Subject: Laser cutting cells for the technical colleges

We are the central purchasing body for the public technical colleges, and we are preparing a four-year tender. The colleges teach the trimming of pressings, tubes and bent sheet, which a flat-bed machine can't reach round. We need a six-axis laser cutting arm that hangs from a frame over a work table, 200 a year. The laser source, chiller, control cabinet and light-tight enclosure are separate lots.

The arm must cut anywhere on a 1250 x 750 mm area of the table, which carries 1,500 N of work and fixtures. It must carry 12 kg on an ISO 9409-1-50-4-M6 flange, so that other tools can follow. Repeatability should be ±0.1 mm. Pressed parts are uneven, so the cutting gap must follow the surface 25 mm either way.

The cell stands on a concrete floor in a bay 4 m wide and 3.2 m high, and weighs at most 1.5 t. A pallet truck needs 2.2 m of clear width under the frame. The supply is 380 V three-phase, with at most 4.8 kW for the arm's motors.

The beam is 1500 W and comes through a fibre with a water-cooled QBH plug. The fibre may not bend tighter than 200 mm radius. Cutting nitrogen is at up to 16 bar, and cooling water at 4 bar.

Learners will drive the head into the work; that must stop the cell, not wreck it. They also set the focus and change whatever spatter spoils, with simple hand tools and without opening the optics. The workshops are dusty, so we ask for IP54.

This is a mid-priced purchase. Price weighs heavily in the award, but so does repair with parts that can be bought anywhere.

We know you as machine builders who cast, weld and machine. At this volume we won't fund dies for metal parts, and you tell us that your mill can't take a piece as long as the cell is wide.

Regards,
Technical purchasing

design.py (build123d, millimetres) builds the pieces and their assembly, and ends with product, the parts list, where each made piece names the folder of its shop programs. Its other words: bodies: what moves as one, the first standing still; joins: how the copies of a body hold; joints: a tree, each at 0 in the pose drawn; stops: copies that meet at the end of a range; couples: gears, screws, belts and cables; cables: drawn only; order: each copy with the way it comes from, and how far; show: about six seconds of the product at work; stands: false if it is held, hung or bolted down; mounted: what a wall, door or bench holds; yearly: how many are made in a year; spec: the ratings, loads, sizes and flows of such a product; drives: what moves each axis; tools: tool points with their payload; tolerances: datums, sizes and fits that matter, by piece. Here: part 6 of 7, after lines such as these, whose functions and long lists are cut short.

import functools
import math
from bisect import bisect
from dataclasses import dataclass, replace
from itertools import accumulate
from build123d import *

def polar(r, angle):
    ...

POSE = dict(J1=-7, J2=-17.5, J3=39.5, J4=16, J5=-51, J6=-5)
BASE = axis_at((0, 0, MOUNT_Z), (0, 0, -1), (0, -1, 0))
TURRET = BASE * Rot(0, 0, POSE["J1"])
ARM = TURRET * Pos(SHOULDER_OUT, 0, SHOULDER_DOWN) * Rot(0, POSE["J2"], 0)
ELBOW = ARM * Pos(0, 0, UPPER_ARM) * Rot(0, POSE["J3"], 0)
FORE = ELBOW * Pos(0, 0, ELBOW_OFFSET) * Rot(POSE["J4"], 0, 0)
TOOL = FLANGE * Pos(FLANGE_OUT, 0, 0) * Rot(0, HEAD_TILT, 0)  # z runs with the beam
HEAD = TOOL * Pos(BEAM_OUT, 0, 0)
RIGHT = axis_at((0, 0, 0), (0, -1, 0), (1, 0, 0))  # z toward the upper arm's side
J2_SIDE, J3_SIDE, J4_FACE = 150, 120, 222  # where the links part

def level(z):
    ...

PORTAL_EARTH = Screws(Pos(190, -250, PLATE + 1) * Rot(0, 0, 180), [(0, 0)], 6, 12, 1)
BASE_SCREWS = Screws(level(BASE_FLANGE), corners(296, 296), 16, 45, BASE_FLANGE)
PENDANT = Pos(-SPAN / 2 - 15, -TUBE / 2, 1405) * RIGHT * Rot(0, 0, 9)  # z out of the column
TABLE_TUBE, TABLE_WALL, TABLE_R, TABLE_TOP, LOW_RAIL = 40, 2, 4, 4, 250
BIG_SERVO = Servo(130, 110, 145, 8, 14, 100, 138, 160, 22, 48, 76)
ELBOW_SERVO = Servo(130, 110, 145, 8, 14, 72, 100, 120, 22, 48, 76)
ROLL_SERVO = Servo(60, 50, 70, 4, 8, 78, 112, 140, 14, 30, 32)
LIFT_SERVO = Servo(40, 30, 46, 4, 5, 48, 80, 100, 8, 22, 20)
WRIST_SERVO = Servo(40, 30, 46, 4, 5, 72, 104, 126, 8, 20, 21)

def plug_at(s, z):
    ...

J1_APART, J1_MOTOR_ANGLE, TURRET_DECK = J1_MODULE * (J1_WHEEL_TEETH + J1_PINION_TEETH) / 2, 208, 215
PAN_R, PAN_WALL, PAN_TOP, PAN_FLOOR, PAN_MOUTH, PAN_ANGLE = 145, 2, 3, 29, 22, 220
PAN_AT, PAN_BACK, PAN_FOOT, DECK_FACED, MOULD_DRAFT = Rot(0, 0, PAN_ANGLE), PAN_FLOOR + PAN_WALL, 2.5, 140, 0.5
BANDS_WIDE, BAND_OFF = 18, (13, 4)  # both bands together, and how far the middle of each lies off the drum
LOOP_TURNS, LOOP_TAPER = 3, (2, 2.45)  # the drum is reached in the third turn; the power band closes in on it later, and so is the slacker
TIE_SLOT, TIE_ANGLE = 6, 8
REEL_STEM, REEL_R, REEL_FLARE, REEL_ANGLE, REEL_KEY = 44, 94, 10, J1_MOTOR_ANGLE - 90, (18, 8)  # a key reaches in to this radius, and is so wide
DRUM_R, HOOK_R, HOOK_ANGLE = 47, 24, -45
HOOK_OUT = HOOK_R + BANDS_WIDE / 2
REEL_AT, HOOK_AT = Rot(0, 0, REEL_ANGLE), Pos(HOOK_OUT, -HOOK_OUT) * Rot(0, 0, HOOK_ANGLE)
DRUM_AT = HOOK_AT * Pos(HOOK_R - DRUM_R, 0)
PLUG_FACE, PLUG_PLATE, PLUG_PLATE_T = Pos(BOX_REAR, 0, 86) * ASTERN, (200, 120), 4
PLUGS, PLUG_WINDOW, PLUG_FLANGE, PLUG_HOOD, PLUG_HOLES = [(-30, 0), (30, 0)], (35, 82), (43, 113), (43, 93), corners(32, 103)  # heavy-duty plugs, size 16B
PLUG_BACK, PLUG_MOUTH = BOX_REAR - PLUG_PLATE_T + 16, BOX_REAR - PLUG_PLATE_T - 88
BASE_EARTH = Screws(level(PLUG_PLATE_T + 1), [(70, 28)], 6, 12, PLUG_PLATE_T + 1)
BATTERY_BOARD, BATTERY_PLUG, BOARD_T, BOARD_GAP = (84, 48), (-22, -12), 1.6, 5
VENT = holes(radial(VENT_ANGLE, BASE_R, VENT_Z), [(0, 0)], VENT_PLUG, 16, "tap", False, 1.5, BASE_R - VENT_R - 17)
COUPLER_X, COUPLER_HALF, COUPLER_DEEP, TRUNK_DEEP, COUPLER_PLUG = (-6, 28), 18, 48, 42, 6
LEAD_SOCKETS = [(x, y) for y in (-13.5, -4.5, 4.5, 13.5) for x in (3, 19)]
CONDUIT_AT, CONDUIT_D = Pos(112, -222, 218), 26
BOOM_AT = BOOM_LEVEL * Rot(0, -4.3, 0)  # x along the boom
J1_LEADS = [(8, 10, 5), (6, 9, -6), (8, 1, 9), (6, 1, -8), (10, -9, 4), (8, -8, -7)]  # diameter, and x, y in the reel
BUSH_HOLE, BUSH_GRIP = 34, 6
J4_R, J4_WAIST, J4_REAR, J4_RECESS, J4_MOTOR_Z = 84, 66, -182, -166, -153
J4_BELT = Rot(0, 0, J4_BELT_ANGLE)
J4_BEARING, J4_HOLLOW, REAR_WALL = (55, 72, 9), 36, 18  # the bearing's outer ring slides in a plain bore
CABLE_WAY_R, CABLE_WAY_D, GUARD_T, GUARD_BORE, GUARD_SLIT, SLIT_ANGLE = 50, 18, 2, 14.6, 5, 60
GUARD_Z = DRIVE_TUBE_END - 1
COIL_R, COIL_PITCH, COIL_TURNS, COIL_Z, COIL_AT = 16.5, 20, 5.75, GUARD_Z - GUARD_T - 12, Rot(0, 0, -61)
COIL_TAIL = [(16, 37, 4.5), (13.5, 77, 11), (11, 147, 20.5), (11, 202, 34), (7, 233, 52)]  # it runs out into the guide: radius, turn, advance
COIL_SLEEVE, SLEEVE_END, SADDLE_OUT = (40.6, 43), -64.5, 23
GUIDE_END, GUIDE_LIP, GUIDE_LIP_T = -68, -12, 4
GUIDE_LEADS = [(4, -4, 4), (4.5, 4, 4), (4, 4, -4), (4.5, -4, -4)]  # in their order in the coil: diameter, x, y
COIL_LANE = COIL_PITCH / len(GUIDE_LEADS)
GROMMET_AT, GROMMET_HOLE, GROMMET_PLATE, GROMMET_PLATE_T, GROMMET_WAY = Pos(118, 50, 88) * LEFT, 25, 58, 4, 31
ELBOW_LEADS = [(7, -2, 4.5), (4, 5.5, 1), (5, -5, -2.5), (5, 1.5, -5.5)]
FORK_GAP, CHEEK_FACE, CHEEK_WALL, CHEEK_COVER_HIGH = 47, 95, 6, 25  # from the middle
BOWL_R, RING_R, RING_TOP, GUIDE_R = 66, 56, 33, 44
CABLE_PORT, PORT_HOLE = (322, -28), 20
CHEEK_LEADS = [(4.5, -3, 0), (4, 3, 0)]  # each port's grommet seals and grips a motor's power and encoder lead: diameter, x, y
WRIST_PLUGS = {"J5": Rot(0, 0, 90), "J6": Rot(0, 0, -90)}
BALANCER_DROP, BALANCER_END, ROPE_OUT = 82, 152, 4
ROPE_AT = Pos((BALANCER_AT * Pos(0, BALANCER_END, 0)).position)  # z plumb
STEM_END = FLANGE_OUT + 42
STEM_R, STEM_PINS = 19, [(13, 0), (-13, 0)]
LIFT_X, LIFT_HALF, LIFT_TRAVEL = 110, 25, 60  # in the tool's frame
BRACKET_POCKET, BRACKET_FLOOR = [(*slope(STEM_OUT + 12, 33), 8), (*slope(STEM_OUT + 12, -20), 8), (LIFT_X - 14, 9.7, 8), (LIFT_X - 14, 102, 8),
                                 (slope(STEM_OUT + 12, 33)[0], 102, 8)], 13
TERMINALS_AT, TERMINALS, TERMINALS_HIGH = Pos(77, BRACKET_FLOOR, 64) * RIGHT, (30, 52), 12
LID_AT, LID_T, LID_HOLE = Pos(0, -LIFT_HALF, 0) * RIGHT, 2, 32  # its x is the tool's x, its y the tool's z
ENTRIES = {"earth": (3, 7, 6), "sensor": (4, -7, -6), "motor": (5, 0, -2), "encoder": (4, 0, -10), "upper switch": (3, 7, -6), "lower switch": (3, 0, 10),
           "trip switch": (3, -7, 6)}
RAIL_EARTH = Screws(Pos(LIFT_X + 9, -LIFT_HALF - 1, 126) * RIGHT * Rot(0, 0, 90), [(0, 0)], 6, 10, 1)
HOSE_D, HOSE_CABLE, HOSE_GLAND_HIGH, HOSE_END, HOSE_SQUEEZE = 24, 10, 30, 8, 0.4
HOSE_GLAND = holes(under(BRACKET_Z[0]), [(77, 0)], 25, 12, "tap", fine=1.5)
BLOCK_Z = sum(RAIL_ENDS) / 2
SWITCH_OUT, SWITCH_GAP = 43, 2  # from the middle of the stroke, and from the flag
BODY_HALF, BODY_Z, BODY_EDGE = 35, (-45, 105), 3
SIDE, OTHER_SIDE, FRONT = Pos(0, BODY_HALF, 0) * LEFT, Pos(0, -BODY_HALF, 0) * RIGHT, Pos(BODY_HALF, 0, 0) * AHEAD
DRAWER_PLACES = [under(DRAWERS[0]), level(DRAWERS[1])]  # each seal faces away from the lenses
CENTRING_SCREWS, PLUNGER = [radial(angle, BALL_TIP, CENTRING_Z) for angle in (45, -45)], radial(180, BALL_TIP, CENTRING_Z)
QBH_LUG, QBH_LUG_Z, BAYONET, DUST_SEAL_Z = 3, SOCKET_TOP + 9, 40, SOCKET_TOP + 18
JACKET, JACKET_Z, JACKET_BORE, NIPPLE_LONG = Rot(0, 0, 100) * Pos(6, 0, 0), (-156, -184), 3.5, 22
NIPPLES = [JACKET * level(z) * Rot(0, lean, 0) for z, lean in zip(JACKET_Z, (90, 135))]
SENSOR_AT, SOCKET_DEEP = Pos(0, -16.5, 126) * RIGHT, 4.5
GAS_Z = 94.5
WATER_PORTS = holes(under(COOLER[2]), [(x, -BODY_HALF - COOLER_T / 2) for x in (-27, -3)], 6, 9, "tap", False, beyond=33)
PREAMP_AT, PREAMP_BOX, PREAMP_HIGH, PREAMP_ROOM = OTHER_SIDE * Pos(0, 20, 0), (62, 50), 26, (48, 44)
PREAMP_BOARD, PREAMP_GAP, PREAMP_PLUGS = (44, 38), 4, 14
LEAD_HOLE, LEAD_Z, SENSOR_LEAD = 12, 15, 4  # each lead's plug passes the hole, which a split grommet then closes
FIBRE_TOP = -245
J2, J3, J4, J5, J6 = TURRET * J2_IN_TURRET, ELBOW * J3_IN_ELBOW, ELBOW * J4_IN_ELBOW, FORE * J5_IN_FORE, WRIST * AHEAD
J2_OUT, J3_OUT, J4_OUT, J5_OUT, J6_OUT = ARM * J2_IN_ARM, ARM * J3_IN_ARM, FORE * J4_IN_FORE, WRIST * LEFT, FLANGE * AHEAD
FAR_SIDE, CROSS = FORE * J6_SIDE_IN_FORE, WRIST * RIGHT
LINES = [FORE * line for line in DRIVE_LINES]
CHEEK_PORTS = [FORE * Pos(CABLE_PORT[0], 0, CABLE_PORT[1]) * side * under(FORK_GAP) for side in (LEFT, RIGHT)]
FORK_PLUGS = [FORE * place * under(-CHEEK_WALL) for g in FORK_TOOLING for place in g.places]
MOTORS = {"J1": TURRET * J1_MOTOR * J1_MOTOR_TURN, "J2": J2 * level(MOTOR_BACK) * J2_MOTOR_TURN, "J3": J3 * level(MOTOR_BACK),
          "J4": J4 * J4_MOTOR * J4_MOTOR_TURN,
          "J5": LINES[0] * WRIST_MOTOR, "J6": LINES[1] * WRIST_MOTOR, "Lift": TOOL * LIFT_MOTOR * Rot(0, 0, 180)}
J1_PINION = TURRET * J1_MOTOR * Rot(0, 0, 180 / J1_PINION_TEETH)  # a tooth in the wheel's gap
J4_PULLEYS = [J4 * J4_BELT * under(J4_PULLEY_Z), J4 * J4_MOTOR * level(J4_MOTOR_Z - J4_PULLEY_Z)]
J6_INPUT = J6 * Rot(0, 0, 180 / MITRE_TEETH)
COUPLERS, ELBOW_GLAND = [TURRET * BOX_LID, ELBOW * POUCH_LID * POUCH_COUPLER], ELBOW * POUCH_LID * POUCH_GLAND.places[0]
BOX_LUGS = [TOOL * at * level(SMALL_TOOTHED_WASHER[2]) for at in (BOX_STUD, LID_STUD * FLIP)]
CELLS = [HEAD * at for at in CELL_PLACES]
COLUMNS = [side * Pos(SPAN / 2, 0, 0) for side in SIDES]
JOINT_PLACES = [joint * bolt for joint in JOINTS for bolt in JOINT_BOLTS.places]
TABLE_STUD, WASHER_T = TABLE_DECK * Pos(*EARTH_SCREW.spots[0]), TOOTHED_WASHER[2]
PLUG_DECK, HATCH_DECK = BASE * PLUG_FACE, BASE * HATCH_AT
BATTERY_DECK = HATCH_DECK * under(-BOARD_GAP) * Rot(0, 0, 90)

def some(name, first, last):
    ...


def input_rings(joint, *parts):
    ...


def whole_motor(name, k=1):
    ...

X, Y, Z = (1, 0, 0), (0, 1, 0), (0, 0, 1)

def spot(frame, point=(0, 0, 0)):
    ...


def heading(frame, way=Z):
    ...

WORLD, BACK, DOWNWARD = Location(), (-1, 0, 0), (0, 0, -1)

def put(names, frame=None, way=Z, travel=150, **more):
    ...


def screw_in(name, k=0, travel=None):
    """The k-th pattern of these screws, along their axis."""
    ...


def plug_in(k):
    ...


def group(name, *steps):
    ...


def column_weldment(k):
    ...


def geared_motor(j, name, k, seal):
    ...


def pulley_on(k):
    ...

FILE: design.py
def wrist_drive(k):
    line = LINES[k - 1]
    return [group(f"wrist drive {k}", put(whole_motor("Wrist motor", k) + [f"Gear head shaft-{k}"]), put(f"Motor plate-{k}", line, Z, 30),
                  screw_in("Gear head screw", k - 1), *pulley_on(2 * k)),
            put(f"@wrist drive {k}", line, Z, 80), screw_in("Motor plate screw", k - 1), put(f"Wrist belt-{k}", in_place="wound")]


def close_harness(k, lid, coupler_screw):
    at = COUPLERS[k - 1]
    return [group(lid.lower(), put(lid), put(f"Harness coupler-{k}", at, DOWNWARD, 20), screw_in(coupler_screw)),
            put(f"@{lid.lower()}", at, Z, 70), screw_in(f"{lid} screw")]


def drawer(k):
    at = HEAD * DRAWER_PLACES[k - 1]
    return [group(f"drawer {k}", put(f"Glass drawer-{k}"), put(f"Drawer pull-{k}", at, X, 20), put(f"Cover glass-{k}", at, Z, 20),
                  put(f"Glass seal-{k}", at, Z, 20)),
            put(f"Drawer seal-{k}", at, X, 10), put(f"@drawer {k}", HEAD, X, 70), screw_in("Drawer screw", k - 1)]


ORDER = [
    column_weldment(1), column_weldment(2),
    group("beam", put("Beam"), put(["Mount plate", *some("Joint plate", 3, 4)], WORLD, DOWNWARD, 50), put("Beam cap-1", WORLD, BACK, 30),
          put("Beam cap-2", WORLD, X, 30), put(some("Beam rib", 1, 12) + some("Mount rib", 1, 4), WORLD, Z, 300),
          put(some("Cable tray", 1, 2), WORLD, (0, -1, 0), 100), put(some("Base dowel", 1, 2), BASE, Z, 40)),
    group("table", put("Table top"), put(some("Table leg", 1, 4), WORLD, DOWNWARD, 50),
          put(some("Short rail", 5, 7), WORLD, DOWNWARD, 720),
          *[put(some(rail, k, k + 1), WORLD, DOWNWARD, 720) for k in (1, 3) for rail in ("Long rail", "Short rail")],
          put("Toothed washer-1", WORLD, Z, 20), put("Earth lug-1", WORLD, Z, 20), screw_in("Table earth screw"),
          put("Toothed washer-2", WORLD, DOWNWARD, 40), put("Earth nut-1", WORLD, DOWNWARD, 40)),
    group("J1 drive", put(["J1 reducer case", "J1 reducer carrier", "J1 centre gear"]), put("J1 O-ring", TURRET, Z, 90),
          put("J1 carrier O-ring", TURRET, DOWNWARD, 20), put("J1 wheel", TURRET, Z, 60), screw_in("J1 wheel screw"),
          put(["J1 bearing inner ring", "J1 bearing outer ring"], TURRET, Z, 30)),
    group("J1 tube", put("J1 cable tube"), put("J1 tube O-ring", BASE, Z, 180)),
    group("J1 motor", put(whole_motor("Main motor")), put("Motor O-ring-1", MOTORS["J1"], Z, 70), put("J1 pinion", MOTORS["J1"], Z, 60),
          put("Pinion set screw", J1_PINION, X, 20)),
    geared_motor("J2", "Main motor", 2, 2), geared_motor("J3", "J3 motor", 1, 3),
    group("J2 reducer", put(["J2 reducer case", "J2 reducer carrier"]), put("J2 O-ring", J2, DOWNWARD, 40), put("Carrier O-ring-1", J2, Z, 20)),
    group("J3 reducer", put(["J3 reducer case", "J3 reducer carrier"]), put("J3 O-ring", J3, DOWNWARD, 40), put("Carrier O-ring-2", J3, Z, 20)),
    group("connector plate", put("Connector plate"), put(["Base plug", "Signal plug"], PLUG_DECK, Z, 40), screw_in("Plug screw", travel=100),
          put("Earth lug-2", PLUG_DECK, Z, 20), screw_in("Base earth screw"), put("Earth nut-2", PLUG_DECK, DOWNWARD, 30)),
    group("hatch", put("Battery hatch"), put(some("Battery board spacer", 1, 4), HATCH_DECK, DOWNWARD, 20),
          put("Battery board", HATCH_DECK, DOWNWARD, 20), screw_in("Battery board screw")),
    group("base", put("Base"), put("Vent plug", BASE * VENT.places[0], Z, 30), put("@connector plate", PLUG_DECK, Z, 50),
          screw_in("Connector plate screw"), put("@hatch", BASE, Z, 50), screw_in("Hatch screw")),
    group("J4 drive", put(["J4 reducer case", "J4 reducer output", "J4 wave generator"]), put("J4 O-ring", J4, DOWNWARD, 60),
          put("Drive tube", J4, DOWNWARD, 30), screw_in("Drive tube screw", travel=140),
          put(["J4 bearing inner ring", "J4 bearing outer ring"], J4, DOWNWARD, 50)),
    group("J4 motor", put(whole_motor("J4 motor"))),
    group("elbow", put("Elbow"), put(some("J3 stop pin", 1, 2), J3, Z, 40), put(some("J3 buffer", 1, 2), J3, Z, 40), put("@J3 reducer", J3, Z, 100),
          screw_in("J3 case screw"), put("@J3 motor", J3, DOWNWARD, 200),
          screw_in("J3 motor screw", travel=140), put("Grommet plate", ELBOW * GROMMET_AT, Z, 30), screw_in("Grommet plate screw"),
          put("Grommet", ELBOW * GROMMET_AT, Z, 30), put("Tube shield", J4, Z, 160), put("@J4 drive", J4, Z, 220),
          screw_in("J4 case screw"), put("@J4 motor", J4, Z, 200), put("Nut plate", J4, DOWNWARD, 40),
          screw_in("J4 motor screw", travel=150), put("J4 pulley", J4, DOWNWARD, 40), put("Short set screw-1", J4_PULLEYS[0], X, 14),
          put("J4 motor pulley", J4, DOWNWARD, 40), put("Set screw-1", J4_PULLEYS[1], X, 16), put("J4 belt", in_place="wound"),
          put("Lead guard", J4, DOWNWARD, 50), screw_in("Guard screw"), put("Belt cover", J4, DOWNWARD, 50), screw_in("Belt cover screw"),
          *close_harness(2, "Pouch lid", "Pouch coupler screw"), put("Conduit gland-2", ELBOW_GLAND, Z, 30)),
    group("wrist hub", put("Wrist hub"), put(["Cross bearing inner ring-1", "Cross bearing outer ring-1"], CROSS, DOWNWARD, 20),
          put("Cross lip seal", CROSS, DOWNWARD, 20), put("Hub O-ring", CROSS, DOWNWARD, 20),
          put("Cross shaft", CROSS, DOWNWARD, 110), put(["Cross bearing inner ring-2", "Cross bearing outer ring-2"], CROSS, Z, 40),
          put("Mitre shim-1", CROSS, DOWNWARD, 30), put("Mitre gear-1", CROSS, DOWNWARD, 30), put("Short set screw-2", CROSS, X, 20),
          put(["Fork bearing inner ring", "Fork bearing outer ring"], CROSS, Z, 80)),
    group("J5 drive", put(["J5 reducer case", "J5 reducer output", "J5 wave generator", *input_rings("J5", "inner", "outer")]),
          put("J5 O-ring", J5, DOWNWARD, 20)),
    group("J6 drive", put(["J6 reducer case", "J6 reducer output", "J6 wave generator", *input_rings("J6", "inner", "outer")]),
          put("J6 O-ring", J6, DOWNWARD, 50), put("Mitre shim-2", J6, DOWNWARD, 30), put("Mitre gear-2", J6, DOWNWARD, 30),
          put("Short set screw-3", J6_INPUT, X, 40)),
    group("boom", put("Boom plate"), put("Boom bar", TURRET * BOOM_AT, DOWNWARD, 30), put("Boom rod", TURRET * BOOM_AT, Y, 30)),
    group("arm", put("Turret"), put("J1 lip seal", TURRET, DOWNWARD, 110), put("@J1 drive", TURRET, DOWNWARD, 120),
          screw_in("J1 case screw", travel=90), put("Turret seal", TURRET, DOWNWARD, 40),
          put("J1 stop pin", TURRET, DOWNWARD, 40), put("J1 buffer", TURRET, DOWNWARD, 30),
          put("@base", BASE, DOWNWARD, 120), screw_in("J1 carrier screw", travel=100), put("@J1 tube", BASE, DOWNWARD, 240),
          screw_in("J1 tube screw", travel=70), plug_in(1), plug_in(2), put("Harness plate", TURRET, Z, 30), screw_in("Harness plate screw"),
          put("Harness pan", BASE, DOWNWARD, 60), screw_in("Harness pan screw"), put("Harness reel", BASE, DOWNWARD, 240),
          put("Harness bush", TURRET, Z, 30), put("@J1 motor", TURRET, Z, 250), screw_in("J1 motor screw", travel=180),
          put("Eye bolt", TURRET, Z, 30), put("Conduit gland-1", TURRET, Z, 30), *close_harness(1, "Harness lid", "Coupler screw"),
          put(some("J2 buffer", 1, 2), J2, Z, 50),
          put("@J2 reducer", J2, Z, 100), screw_in("J2 case screw"), put("@J2 motor", J2, DOWNWARD, 260),
          screw_in("J2 motor screw", travel=180),
          put("Upper arm", J2, Z, 50), put(some("J2 carrier washer", 1, 9), J2, Z, 30), screw_in("J2 carrier screw"), plug_in(3), plug_in(4),
          put("Shoulder cover", J2, Z, 20), screw_in("Hub cover screw", 0),
          put("@elbow", J3, DOWNWARD, 60), put(some("J3 carrier washer", 1, 9), J3, Z, 30), screw_in("J3 carrier screw"), plug_in(5), plug_in(6),
          put("Elbow cover", J3, Z, 20), screw_in("Hub cover screw", 1),
          put("Root dowel", J4, Z, 20), put("Forearm", J4, Z, 40), put("Root ring", J4, Z, 520), screw_in("J4 output screw"),
          put("Cable guide", J4, Z, 760), screw_in("Guide screw"), put("Guide grommet", J4, Z, 70),
          *[put(f"Cheek grommet-{k}", port, Z, 20) for k, port in enumerate(CHEEK_PORTS, 1)],
          *[put(f"Blanking plug-{k}", place, Z, 20) for k, place in enumerate(FORK_PLUGS, 1)],
          put("Wrist", FORE, X, 130), put("@J5 drive", J5, Z, 80), screw_in("J5 case screw"),
          put("Pressure ring", J5, DOWNWARD, 170), screw_in("J5 output screw", travel=170),
          put("@wrist hub", CROSS, Z, 110), screw_in("Wrist hub screw", travel=70), put("Bearing keeper", FAR_SIDE, Z, 70), screw_in("Keeper screw"),
          put("@J6 drive", J6, Z, 70), screw_in("J6 case screw"), plug_in(7), plug_in(8),
          put("Tool flange", J6, Z, 20), screw_in("J6 output screw"), put("Flange dowel", J6, Z, 20), *pulley_on(1), *wrist_drive(1), *pulley_on(3),
          *wrist_drive(2),
          put("Left forearm cover", J5, Z, 40), screw_in("Forearm cover screw", 0), put("Right forearm cover", FAR_SIDE, Z, 40),
          screw_in("Forearm cover screw", 1)),
    group("bracket", put("Head bracket"), put(some("Stem dowel", 1, 2), J6, DOWNWARD, 20), put(["Hose gland", "Hose seal"], TOOL, DOWNWARD, 30),
          *[put(part, BOX_LUGS[0], Z, 50) for part in ("Small toothed washer-1", "Small earth lug-1", "Small toothed washer-2")],
          screw_in("Box earth screw")),
    group("lid", put("Bracket lid"), put("Small toothed washer-3", TOOL * LID_AT, Z, 20), screw_in("Lid earth screw"),
          *[put(part, BOX_LUGS[1], Z, 20) for part in ("Small toothed washer-4", "Small earth lug-2", "Lid earth nut")]),
    group("head mount", put("Head mount"), put("Lift flag", TOOL, BACK, 20), screw_in("Flag screw")),
    *[group(cell.lower(), put(cell), put(lens, at, Z, 30), put(f"Lens ring-{k}", at, Z, 30))
      for k, cell, lens, at in zip((1, 2), ("Focus cell", "Collimator cell"), ("Focusing lens", "Collimating lens"), CELLS)],
    group("head", put("Head body"), put(some("Cell wiper", 1, 2), HEAD, DOWNWARD, 110), put("@focus cell", HEAD, DOWNWARD, 120),
          put("Focus stud", HEAD, X, 40), put("Focus plate", HEAD, X, 20), screw_in("Focus plate screw"),
          put("Focus washer", HEAD, X, 20), put("Focus knob", HEAD, X, 40), put("@collimator cell", HEAD, DOWNWARD, 60),
          *[put(f"Centring screw-{k}", HEAD * at, Z, 35) for k, at in enumerate(CENTRING_SCREWS, 1)], put("Spring plunger", HEAD * PLUNGER, Z, 25),
          *drawer(1), *drawer(2),
          put("Collimator barrel", HEAD, DOWNWARD, 30), screw_in("Barrel screw", travel=70),
          put(["Fibre socket", "Locking collar", "Dust seal"], HEAD, DOWNWARD, 30),
          put("Cone seal", HEAD, Z, 20), put("Nozzle cone", HEAD, Z, 30), screw_in("Cone screw"),
          put(["Contact pin", *some("Contact bush", 1, 2)], HEAD, Z, 30),
          put("Sensor socket", HEAD * SENSOR_AT, Z, 20), put("Ceramic seal", HEAD, Z, 20), put("Ceramic ring", HEAD, Z, 20), put("Lock ring", HEAD, Z, 30),
          put("Nozzle", HEAD, Z, 20), put("Gas fitting", HEAD * OTHER_SIDE, Z, 20), put("Cooling block", HEAD, Y, 20),
          screw_in("Cooling block screw"), put(some("Water fitting", 1, 2), HEAD, DOWNWARD, 20), put("Water plug", HEAD, X, 15),
          put(some("Preamplifier spacer", 1, 2), HEAD * PREAMP_AT, Z, 15), put("Preamplifier board", HEAD * PREAMP_AT, Z, 15),
          screw_in("Preamplifier board screw"), put("Preamplifier housing", HEAD * PREAMP_AT, Z, 40), screw_in("Preamplifier screw"),
          put("Lead grommet-1", HEAD, Z, 12), put("Lead grommet-2", HEAD, DOWNWARD, 12)),
    put(some("Anchor", 1, 8)), put("@column 1", WORLD, Z, 100), put("@column 2", WORLD, Z, 100), put(some("Anchor washer", 1, 8), WORLD, Z, 80),
    put(some("Anchor nut", 1, 8), WORLD, Z, 80), put("Earth lug-4", WORLD, Z, 20), screw_in("Portal earth screw"),
    put("@beam", WORLD, Z, 100), screw_in("Joint bolt", 0), screw_in("Joint bolt", 1),
    *[put([f"Joint {part}-{k}" for k, bolt in enumerate(JOINT_PLACES, 1) if bolt.position.Y * side > 0], path=[[0, 0, 40], [0, side * 100, 0]])
      for part in ("washer", "nut") for side in (-1, 1)],
    put("@arm", WORLD, DOWNWARD, 100), *[put(f"Base screw-{k}", path=[[0, 0, -50], [math.copysign(200, -y), 0, 0]])
                                         for k, (_, y) in enumerate(BASE_SCREWS.spots, 1)],
    put("@boom", TURRET * BOOM_AT, Z, 10), screw_in("Boom screw"), put("Spring balancer", along="Boom rod-1"),
    put("Balancer hook", WORLD, DOWNWARD, 30),
    put("Adapter plate", J6, Z, 20), screw_in("Adapter screw"), put(["Collision mount", "Collision stem"], J6, Z, 20),
    screw_in("Collision mount screw"),
    put("@bracket", J6, Z, 20), screw_in("Stem screw", travel=110),
    put(["Lift rail", "Lift block", "Lift ball screw", "Lift cover"], TOOL, X, 30), screw_in("Rail screw"),
    put(whole_motor("Lift motor"), TOOL, DOWNWARD, 40),
    screw_in("Lift motor screw", travel=110), put("Coupling set screw", TOOL, X, 25), put(some("Limit switch", 1, 2), TOOL, Y, 20),
    put("Terminal strip", TOOL * RIGHT, Z, 50), screw_in("Terminal screw"), put("@lid", TOOL * LID_AT, Z, 30), screw_in("Lid screw"),
    put("Lid grommet", TOOL * LID_AT, Z, 20), put("Earth lug-3", TOOL * RIGHT, Z, 20), screw_in("Rail earth screw"),
    screw_in("Switch screw", 0), screw_in("Switch screw", 1), put("@head mount", TOOL, X, 40), screw_in("Head mount screw"),
    put("@head", TOOL, X, 70), screw_in("Head screw"),
    put("Fibre plug", HEAD, DOWNWARD, 60, turn={"at": spot(HEAD), "axis": heading(HEAD), "angle": BAYONET}),
    put(["Teach pendant", "Pendant screen", "Emergency stop button", "Key switch", "Enabling switch"], PENDANT, Z, 50),
    put("@table", WORLD, (0, -1, 0), 1200),
]


def via(body, frame, *points):
    """Points (x, y, z) of a cable's way, in a frame that the body carries. Three more numbers give its direction there."""
    return [(body, Vector(spot(frame, p[:3])), Vector(heading(frame, p[3:])) if p[3:] else None) for p in points]


def aimed(way):
    """Where no direction is given, the cable runs on smoothly."""
    legs = [(b[1] - a[1]).normalized() for a, b in zip(way, way[1:])]
    return [(body, p, (before + after).normalized() if aim is None else aim)
            for (body, p, aim), before, after in zip(way, legs[:1] + legs, legs + legs[-1:])]


def strand(way, u, v):
    """One cable of a bundle, u and v off its middle."""
    side, points = Vector(0.6, 0.8, 0), []
    for body, p, aim in aimed(way):
        side = (side - aim * side.dot(aim)).normalized()
        points.append((body, p + side * u + aim.cross(side) * v, aim))
    return points


def cable(d, finish, way):
    return {"d": d, "finish": finish, "through": [[body, [round(v, 2) for v in p], [round(v, 4) for v in aim]] for body, p, aim in aimed(way)]}


def socket(body, frame, s, encoder=False):
    """The mouth of a motor's power or encoder plug."""
    mouth = plug_at(s, (s.brake + s.end) / 2 - 2) * level(s.side / 20) if encoder else plug_at(s, s.stator - s.side / 6) * level(s.side / 9)
    return via(body, frame * mouth, (0, 0, 0, *DOWNWARD))


def j1_loop(band, z, steps=32):
    """A band's spiral, from the tie on the pan's rim to the last point before the tie on the drum."""
    drum = (Rot(0, 0, POSE["J1"]) * REEL_AT * DRUM_AT).position
    first, last = PAN_ANGLE + TIE_ANGLE, POSE["J1"] + REEL_ANGLE + HOOK_ANGLE + 360 * LOOP_TURNS
    points = []
    for k in range(steps):
        out = math.cos(math.pi / 2 * k / steps) ** LOOP_TAPER[band]
        r = DRUM_R + BAND_OFF[band] + out * (PAN_R - BANDS_WIDE - DRUM_R)
        points.append(tuple(drum * (1 - out**2) + Vector(*polar(r, first + (last - first) * k / steps), z)))
    return via("frame", BASE, *points)


def j1_lead(k, onward):
    """From the back of a base plug, through the deck into the pan, round the spiral, up the reel and on. Power and encoder leads take turns."""
    (d, x, y), band = J1_LEADS[k], k % 2
    off, rise = BAND_OFF[band], d / 2 + sum(lead[0] for lead in J1_LEADS[band:k:2])
    r, z, side, bend = PAN_R - BANDS_WIDE + off, PAN_FLOOR - rise, off - BANDS_WIDE / 2, HOOK_R + rise
    way = (via("frame", BASE, (PLUG_BACK, PLUGS[band][0], 86 - 14 * (k // 2 - 1), *X), (-178, 42 - off, z + 50, 4, 0, -1), (-r, -8, z + 26, 0, -5, -2))
           + via("frame", BASE * PAN_AT, (r, 0, z, *Y)) + j1_loop(band, z)
           + via("turret", TURRET * REEL_AT * HOOK_AT, *[(*polar(HOOK_R + off, a), z, *polar(1, a + 90), 0) for a in (0, 45, 90)])
           + via("turret", TURRET * REEL_AT, (HOOK_OUT, side, z, *BACK), (HOOK_OUT - bend * math.sqrt(0.5), side, z + bend * (1 - math.sqrt(0.5))),
                 (HOOK_OUT - bend, side, z + bend, *Z), (x, y, TURRET_DECK - BUSH_GRIP, *Z), (x, y, TURRET_DECK + 12, *Z)))
    return cable(d, RUBBER, way + onward)


def to_coupler(k, u):
    return (via("turret", TURRET, (24 + u, -38, 272), (34 + u, -100, 256), (38 + u, -150, 238))
            + via("turret", COUPLERS[0], (*LEAD_SOCKETS[k], -COUPLER_DEEP - COUPLER_PLUG, *Z)))


def turret_trunk(u):
    """From the coupler's end into the conduit."""
    gland = CONDUIT_AT.position
    return (via("turret", COUPLERS[0], (COUPLER_X[0] - COUPLER_PLUG, u, -TRUNK_DEEP, *BACK))
            + via("turret", TURRET, (75, -213 + u, 180, *X), (gland.X, gland.Y + u, 212, *Z), (gland.X, gland.Y + u, gland.Z + 6, *Z)))


def elbow_trunk(u):
    return (via("elbow", ELBOW_GLAND, (0, u, 6, *DOWNWARD), (0, u, -17, *DOWNWARD))
            + via("elbow", COUPLERS[1], (COUPLER_X[0] - COUPLER_PLUG, -u, -TRUNK_DEEP, *X)))


def from_coupler(k):
    return via("elbow", COUPLERS[1], (*LEAD_SOCKETS[-1 - k], -COUPLER_DEEP - COUPLER_PLUG, *DOWNWARD))


def through_grommet(k, onward):
    """From the elbow's coupler, across the neck and out through its hole in the grommet."""
    (d, u, v), x = ELBOW_LEADS[k], GROMMET_AT.position.X
    return cable(d, RUBBER, from_coupler(k) + via("elbow", ELBOW, (104 + u, -98, 143 - v), (x + u + 4, -45, 112 - v))
                 + via("elbow", ELBOW * GROMMET_AT, (u, v, -32, *Z), (u, v, 12, *Z)) + onward)


def j4_coil(lane):
    """The leads lie side by side on the saddle, and draw in behind each other over the first turn. Each runs a quarter turn further than the last."""
    out, end = lane * COIL_LANE, round(360 * (COIL_TURNS + lane / len(GUIDE_LEADS)))
    points = [(COIL_R + out, SADDLE_OUT, COIL_Z - 2, 0, -1, 0), (COIL_R + out, 0, COIL_Z, 0, -8, 1)]
    for angle in range(45, end + 1, 45):
        wider, behind = polar(out, min(angle / 4, 90))
        points.append((*polar(COIL_R + wider, -angle), COIL_Z + COIL_PITCH * angle / 360 - behind))
    points += [(*polar(r, -end - angle), COIL_Z + COIL_PITCH * COIL_TURNS + z) for r, angle, z in COIL_TAIL]
    return via("elbow", J4 * J4_BELT * COIL_AT, *points)


def through_j4(k, u, side, lead, onward):
    """Round the tube's shield, back through the guard, forward by the coil and the cable guide, and through its hole in one cheek's grommet."""
    (d, x, y), v, top, lane = lead, 2.5 * side, GUARD_Z - GUARD_T, 2 * (side < 0) + (u > 0)
    way = (from_coupler(k) + via("elbow", J4, (-72, -13 + v, -116 + u), (-38, -32 + v, -112 + u), (0, -49 + v, -112 + u, *X), (37, -33 + v, -119 + u))
           + via("elbow", J4 * J4_BELT, (CABLE_WAY_R + u, v, J4_RECESS + REAR_WALL, *DOWNWARD), (CABLE_WAY_R + u, v, top + 7, *DOWNWARD))
           + j4_coil(lane) + via("forearm", J4_OUT, *[(*GUIDE_LEADS[lane][1:], z, *Z) for z in (GUIDE_LIP - GUIDE_LIP_T - 2, GUIDE_LIP + 2)])
           + via("forearm", FORE, (J4_FACE + RING_TOP, side * u, v, *X), (CABLE_PORT[0] - 22 + x, side * 8, -20 + v))
           + via("forearm", CHEEK_PORTS[side < 0], (x, y, 3, *DOWNWARD), (x, y, -CHEEK_WALL - 2, *DOWNWARD)))
    return cable(d, RUBBER, way + onward)


def head_lead(name, finish, onward):
    """From the terminal strip, out through its hole in the entry grommet."""
    d, x, y = ENTRIES[name]
    face = BRACKET_FLOOR + LIFT_HALF + LID_T
    return cable(d, finish, via("tool", TOOL * TERMINALS_AT, (x, y, TERMINALS_HIGH, *Z), (x, y, face + 3, *Z)) + onward)


def down_the_portal(plug, back):
    y = PLUGS[plug][0]
    return (via("frame", BASE, (PLUG_MOUTH, y, 86, *BACK), (-520 - back, y, 105), (-600 - back, y + 20, 20))
            + via("frame", WORLD, (-110, 420 + back, 2700), (-330, 160 + back / 4, 2800), (-700, 60 + back / 4, 2820, *BACK),
                  (-1600, 60 + back / 4, 2821, *BACK), (-1695, 70 + back / 4, 2730), (-1715, 80 + back / 4, 2500), (-1655, 110 + back / 4, 1900),
                  (-1740, 140 + back, 1100),
                  (-1780, 200 + back, 400), (-1900, 300 + back, 50), (-2080, 440 + back, 10)))


# The process bundle, from the cabinet's place up the left column and along the tray. From there it hangs free past the boom, over which it can slide,
# and only the balancer's hook carries it.
BUNDLE = (via("frame", WORLD, (-2080, 260, 28), (-1860, 130, 90), (-1740, 20, 360), (-1690, -75, 930), (-1665, -140, 1560), (-1625, -200, 2020),
              (-1595, -240, 2540), (-1560, -195, 2725), (-1440, -160, 2770, *X), (-350, -160, 2770, *X),
              (-250, -200, 2700), (-228, -250, 2520))
          + via("turret", TURRET * BOOM_AT, (325, 52, -30), (485, 62, 95)) + via("balancer hook", TURRET * BOOM_AT, (712, 60, 200))
          + via("turret", TURRET, (858, 432, 615), (903, 453, 760))
          + via("elbow", WORLD, (-340, -930, 1600), (-290, -820, 1512)) + via("forearm", WORLD, (-215, -738, 1540)))
SLEEVE = strand(BUNDLE + via("forearm", WORLD, (-135, -722, 1620)), 12, 0)  # round the water hoses
ARCH = via("wrist", WORLD, (-80, -740, 1675), (15, -775, 1745))
# the white hose leaves the tray in an arch
GAS_HOSE = strand(BUNDLE, 0, -16)
GAS_HOSE[8:10] = via("frame", WORLD, (-1440, -160, 2800), (-1106, -160, 2860), (-720, -160, 2895), (-500, -160, 2865), (-340, -165, 2795))
PENDANT_LEAD = via("frame", PENDANT, (-55, -109, 28, 0, -1, 0)) + via("frame", WORLD, (-1592, -150, 1050), (-1576, -150, 770), (-1580, -165, 520),
        (-1660, -200, 300), (-1820, -60, 60), (-2080, 180, 6))
TABLE_EARTH = (via("frame", TABLE_STUD * level(TABLE_TOP + WASHER_T), (-24, 0, 2.5, *BACK), (-66, -6, 2))
               + via("frame", WORLD, (-750, -835, 590), (-752, -780, 300), (-730, -640, 40), (-790, -400, 3), (-930, -170, 3), (-1100, 70, 3),
                     (-1160, 320, 3), (-1400, 430, 3), (-2080, 400, 3)))
BASE_EARTH_LEAD = (via("frame", PLUG_DECK * Pos(*BASE_EARTH.spots[0], PLUG_PLATE_T), (0, -24, 2.5, 0, -1, 0), (-4, -62, 24), (0, -20, 70), (10, 130, 50))
                   + via("frame", WORLD, (-120, 260, 2740), (-340, 130, 2815), (-700, 40, 2803, *BACK), (-1620, 40, 2803, *BACK), (-1664, 44, 2750),
                         (-1685, 50, 2530), (-1645, 80, 1900), (-1670, 100, 600), (-1800, 200, 40), (-2080, 330, 3)))
PORTAL_EARTH_LEAD = via("frame", COLUMNS[0] * PORTAL_EARTH.at, (-24, 0, 1.5, *BACK), (-64, 2, 0)) + via("frame", WORLD, (-1860, 285, 3), (-2080, 365, 3))
TIES = [[(*strand(BUNDLE, 26 * x, 23 * y)[k][:2], None) for x, y in [polar(1, a) for a in range(0, 361, 30)]] for k in (3, 5, 7, 11, 12, 10, 14, 16, 18)]
TIE_TAILS = [tie[:1] + [(tie[0][0], tie[0][1] + Vector(tail), None)] for tie, tail in zip(TIES, [(35, -65, 12)] * 3 + [(55, -55, 35), (55, -55, 80)])]
RUBBER, EARTH = "black rubber", "#c8d020 plastic"

# The controller, the laser source and the chiller stand in a cabinet of their own, on 380 V three-phase, 13 kVA, behind a main switch and a 25 A
# breaker. Each drive and each rail has its own fuse there.
# - 310 V bus, 30 A, 220 V servo drives in the cabinet: J1 and J2 (9 A, 27 A for seconds), J3 (6 A, 18 A), J4 (2.8 A, 8.4 A), J5 and J6 (1.3 A, 4 A).
#   The power cable reaches the base plug, where each phase of J1 to J3 has two 16 A poles and each of J4 to J6 one, 27 in all. From there each motor's
#   power lead, with its earth core, runs through the J1 tube, and for J3 to J6 on through both couplers, the grey conduit, the grommet or the hollow J4.
# - 24 V, 6 A, the drives' brake outputs: twelve more poles of the base plug, and one pair in each motor's power lead.
# - 5 V, 1.5 A, the drives' encoder inputs: the signal cable reaches the signal plug, with six poles and a lead for each encoder. The battery board
#   backs them with 3.6 V.
# - The lift's drive (1.1 A, 3.3 A), its brake and encoder, both limit switches and the collision switch (24 V inputs), and the height sensor's
#   preamplifier (12 V, 30 mA, and an RS-485 pair) share the black hose that ends in the head bracket. The lead from the preamplifier to the nozzle is
#   triaxial, and its inner screen is driven.
# - The pendant's cable carries 24 V, the key switch, and two channels each for the stop button and the three-position enabling switch. They go to the
#   safety relay in the cabinet, which has a two-channel input for the user's fence as well. It opens the drives' contactors, sets the brakes and shuts
#   off the beam. The beam also needs the fibre's interlock, which the receiver's contacts close, and the cabinet's water flow and gas pressure switches.
# - Earth: portal, base and table each have a screw and a yellow-green lead. The hose's earth core ends on three bridged ways of the terminal strip,
#   from which one lead each runs to the earth screws of head bracket, bracket lid and lift rail.
# - The yellow cable is the laser's fibre, and the white hose brings the cutting gas. Water comes by the blue hose to the cooling block, goes on by the
#   short yellow one through the fibre plug's jacket, and leaves by the red one.
# - The leads in J1's spiral are greased PUR cables rated for continuous flexing at 5 diameters. Those in J4's coil are PUR robot cables.
# - White ties keep the bundle together. Those that hold it to the portal, and the harness inside the links, are not drawn
CABLES = [
    cable(HOSE_D, RUBBER, strand(BUNDLE, -12, 0) + via("wrist", WORLD, (-105, -700, 1615)) + via("tool", TOOL, (-30, 50, -212), (58, 8, -150))
          + via("tool", TOOL * HOSE_GLAND.places[0], (0, 0, 48, *DOWNWARD), (0, 0, HOSE_END, *DOWNWARD))),
    cable(HOSE_CABLE, "grey plastic", via("tool", TOOL * HOSE_GLAND.places[0], (0, 0, HOSE_END, *DOWNWARD), (0, 0, -10, *DOWNWARD))
          + via("tool", TOOL * TERMINALS_AT, (0, -TERMINALS[1] / 2, 10, *Y))),
    head_lead("earth", EARTH, via("tool", TOOL, (98, -43, 74), (114, -36, 86)) + via("tool", TOOL * RAIL_EARTH.at, (-24, 0, 1.5, *X))),
    *[cable(3, EARTH, via("tool", TOOL * TERMINALS_AT, (-TERMINALS[0] / 2, y, 8, *BACK)) + via("tool", TOOL, *slack) + via("tool", lug, (-16, 0, 1.5, *X)))
      for y, slack, lug in zip((-5, -15), ([], [(48, 0, 50), (40, -13, 60)]), BOX_LUGS)],

    cable(24, RUBBER, SLEEVE), *[cable(3, "white plastic", tie) for tie in TIES + TIE_TAILS],
    cable(2, "steel", via("turret", TURRET * ROPE_AT, (0, 0, 0, *Z)) + via("balancer hook", TURRET * ROPE_AT, (0, 0, ROPE_OUT, *Z))),
    cable(10, "#f5d21e plastic", strand(BUNDLE, 0, 16) + via("wrist", WORLD, (-105, -745, 1640), (20, -795, 1745))
          + via("head", HEAD, (-62, 10, -322), (0, 0, FIBRE_TOP, *Z))),
    cable(8, "white plastic", GAS_HOSE + via("wrist", WORLD, (-100, -725, 1650), (20, -765, 1730))
          + via("head", HEAD, (-45, -45, -255), (0, -82, -110), (0, -88, 50, *Z), (0, -BODY_HALF - 16, GAS_Z, *Y))),
    cable(8, "blue plastic", strand(SLEEVE[-1:] + ARCH, 4, 0) + via("head", HEAD, (-59, 40, -255))
          + via("head", HEAD * WATER_PORTS.places[0], (0, 0, 108, *DOWNWARD), (0, 0, 16, *DOWNWARD))),
    cable(8, "#f5d21e plastic", via("head", HEAD * WATER_PORTS.places[1], (0, 0, 16, *Z)) + via("head", HEAD, (-6, 58, -120))
          + via("head", HEAD * NIPPLES[0], (0, 0, NIPPLE_LONG, *DOWNWARD))),
    cable(8, "red plastic", strand(SLEEVE[-1:] + ARCH, -4, 0) + via("head", HEAD, (-36, 46, -262))
          + via("head", HEAD * NIPPLES[1], (0, 0, NIPPLE_LONG, *DOWNWARD))),
    head_lead("sensor", "#b8e090 plastic", via("tool", TOOL, (70, -47, 42, *DOWNWARD), (76, -48, -20), (100, -40, -150))
              + via("head", HEAD, (-50, -45, -185), (0, -53, -110))
              + via("head", HEAD * PREAMP_AT, (0, -34, LEAD_Z, *Y), (0, -20, LEAD_Z, *Y), (0, -PREAMP_PLUGS, 13.5))),
    cable(SENSOR_LEAD, RUBBER, via("head", HEAD * PREAMP_AT, (0, PREAMP_PLUGS, 13.5), (0, 20, LEAD_Z, *Y), (0, 32, LEAD_Z, *Y))
          + via("head", HEAD, (18, -50, 86), (12, -48, 116)) + via("head", HEAD * SENSOR_AT, (0, 0, 10, *DOWNWARD))),
    head_lead("motor", RUBBER, via("tool", TOOL, (79, -52, 41, *DOWNWARD), (86, -44, -10), (82, -22, -58)) + socket("tool", MOTORS["Lift"], LIFT_SERVO)),
    head_lead("encoder", RUBBER, via("tool", TOOL, (77, -44, 40, *DOWNWARD), (79, -39, -14), (76, -34, -60), (86, -24, -106))
              + socket("tool", MOTORS["Lift"], LIFT_SERVO, True)),
    head_lead("upper switch", RUBBER, via("tool", TOOL, (88, -43, 46), (96, -35, -6), (100, 4, -20), (111, 31, -15),
                                          (LIFT_X + 7, LIFT_HALF + 3.5, BLOCK_Z - SWITCH_OUT - 12, *Z))),
    head_lead("lower switch", RUBBER, via("tool", TOOL, (66, -54, 72), (54, -48, 30), (88, -30, -22), (97, 6, -27), (100, 33, -2), (106, 31, 55),
                                          (LIFT_X + 7, LIFT_HALF + 3.5, BLOCK_Z + SWITCH_OUT - 12, *Z))),
    head_lead("trip switch", RUBBER, via("tool", TOOL, (57, -43, 62), (36, -42, 26)) + via("tool", J6_OUT, (-STEM_R, 0, STEM_END - 10, *X))),
    cable(24, RUBBER, down_the_portal(0, 0)), cable(16, RUBBER, down_the_portal(1, 90)), cable(7, RUBBER, PENDANT_LEAD), cable(5, EARTH, TABLE_EARTH),
    cable(5, EARTH, BASE_EARTH_LEAD), cable(5, EARTH, PORTAL_EARTH_LEAD),
    j1_lead(0, via("turret", TURRET, (-14, 30, 275), (-55, 78, 293), (-112, 84, 293), (-138, 56, 293)) + socket("turret", MOTORS["J1"], BIG_SERVO)),
    j1_lead(1, via("turret", TURRET, (-8, 34, 310), (-55, 72, 360), (-115, 66, 362), (-131, 42, 362)) + socket("turret", MOTORS["J1"], BIG_SERVO, True)),
    j1_lead(2, via("turret", TURRET, (-2, 0, 330), (14, 18, 430)) + socket("turret", MOTORS["J2"], BIG_SERVO)),
    j1_lead(3, via("turret", TURRET, (8, 40, 330), (24, 84, 432)) + socket("turret", MOTORS["J2"], BIG_SERVO, True)),
    j1_lead(4, to_coupler(7, -10)), j1_lead(5, to_coupler(1, 10)),
    *[cable(d, RUBBER, trunk(u)) for trunk in (turret_trunk, elbow_trunk) for d, u in ((10, -4.5), (8, 5))],
    cable(3, RUBBER, via("frame", BASE, (PLUG_BACK, PLUGS[1][0] + 12, 104, *X), (-246, 22, 110))
          + via("frame", BATTERY_DECK, (*BATTERY_PLUG, BOARD_T + 7, *DOWNWARD))),
    cable(CONDUIT_D, "grey plastic", via("turret", TURRET * CONDUIT_AT, (0, 0, 6, *Z), (0, 0, 26, *Z)) + via("turret", TURRET, (122, -250, 350))
          + via("upper arm", ARM, (-30, -258, 30), (-32, -236, 150), (-32, -203, 250), (-32, -192, 400), (-34, -208, 510), (-34, -236, 585))
          + via("elbow", ELBOW, (10, -274, -32), (20, -312, 36), (64, -328, 102), (120, -297, 149))
          + via("elbow", ELBOW_GLAND, (0, 0, 26, *DOWNWARD), (0, 0, 6, *DOWNWARD))),
    through_grommet(0, via("elbow", ELBOW, (120, 90, 58), (128, 62, 16), (108, 28, 1)) + socket("elbow", MOTORS["J3"], ELBOW_SERVO)),
    through_grommet(2, via("elbow", ELBOW, (110, 94, 62), (104, 90, 14)) + socket("elbow", MOTORS["J3"], ELBOW_SERVO, True)),
    through_grommet(3, via("elbow", ELBOW, (130, 98, 106)) + socket("elbow", MOTORS["J4"], ROLL_SERVO)),
    through_grommet(1, via("elbow", ELBOW, (146, 92, 92), (184, 106, 112)) + socket("elbow", MOTORS["J4"], ROLL_SERVO, True)),
    *[through_j4(6 + side, 2.5, side, CHEEK_LEADS[0], via("forearm", MOTORS[j], (19, side * 42, -127), (3, side * 42, -75))
                 + socket("forearm", MOTORS[j] * WRIST_PLUGS[j], WRIST_SERVO)) for j, side in (("J5", 1), ("J6", -1))],
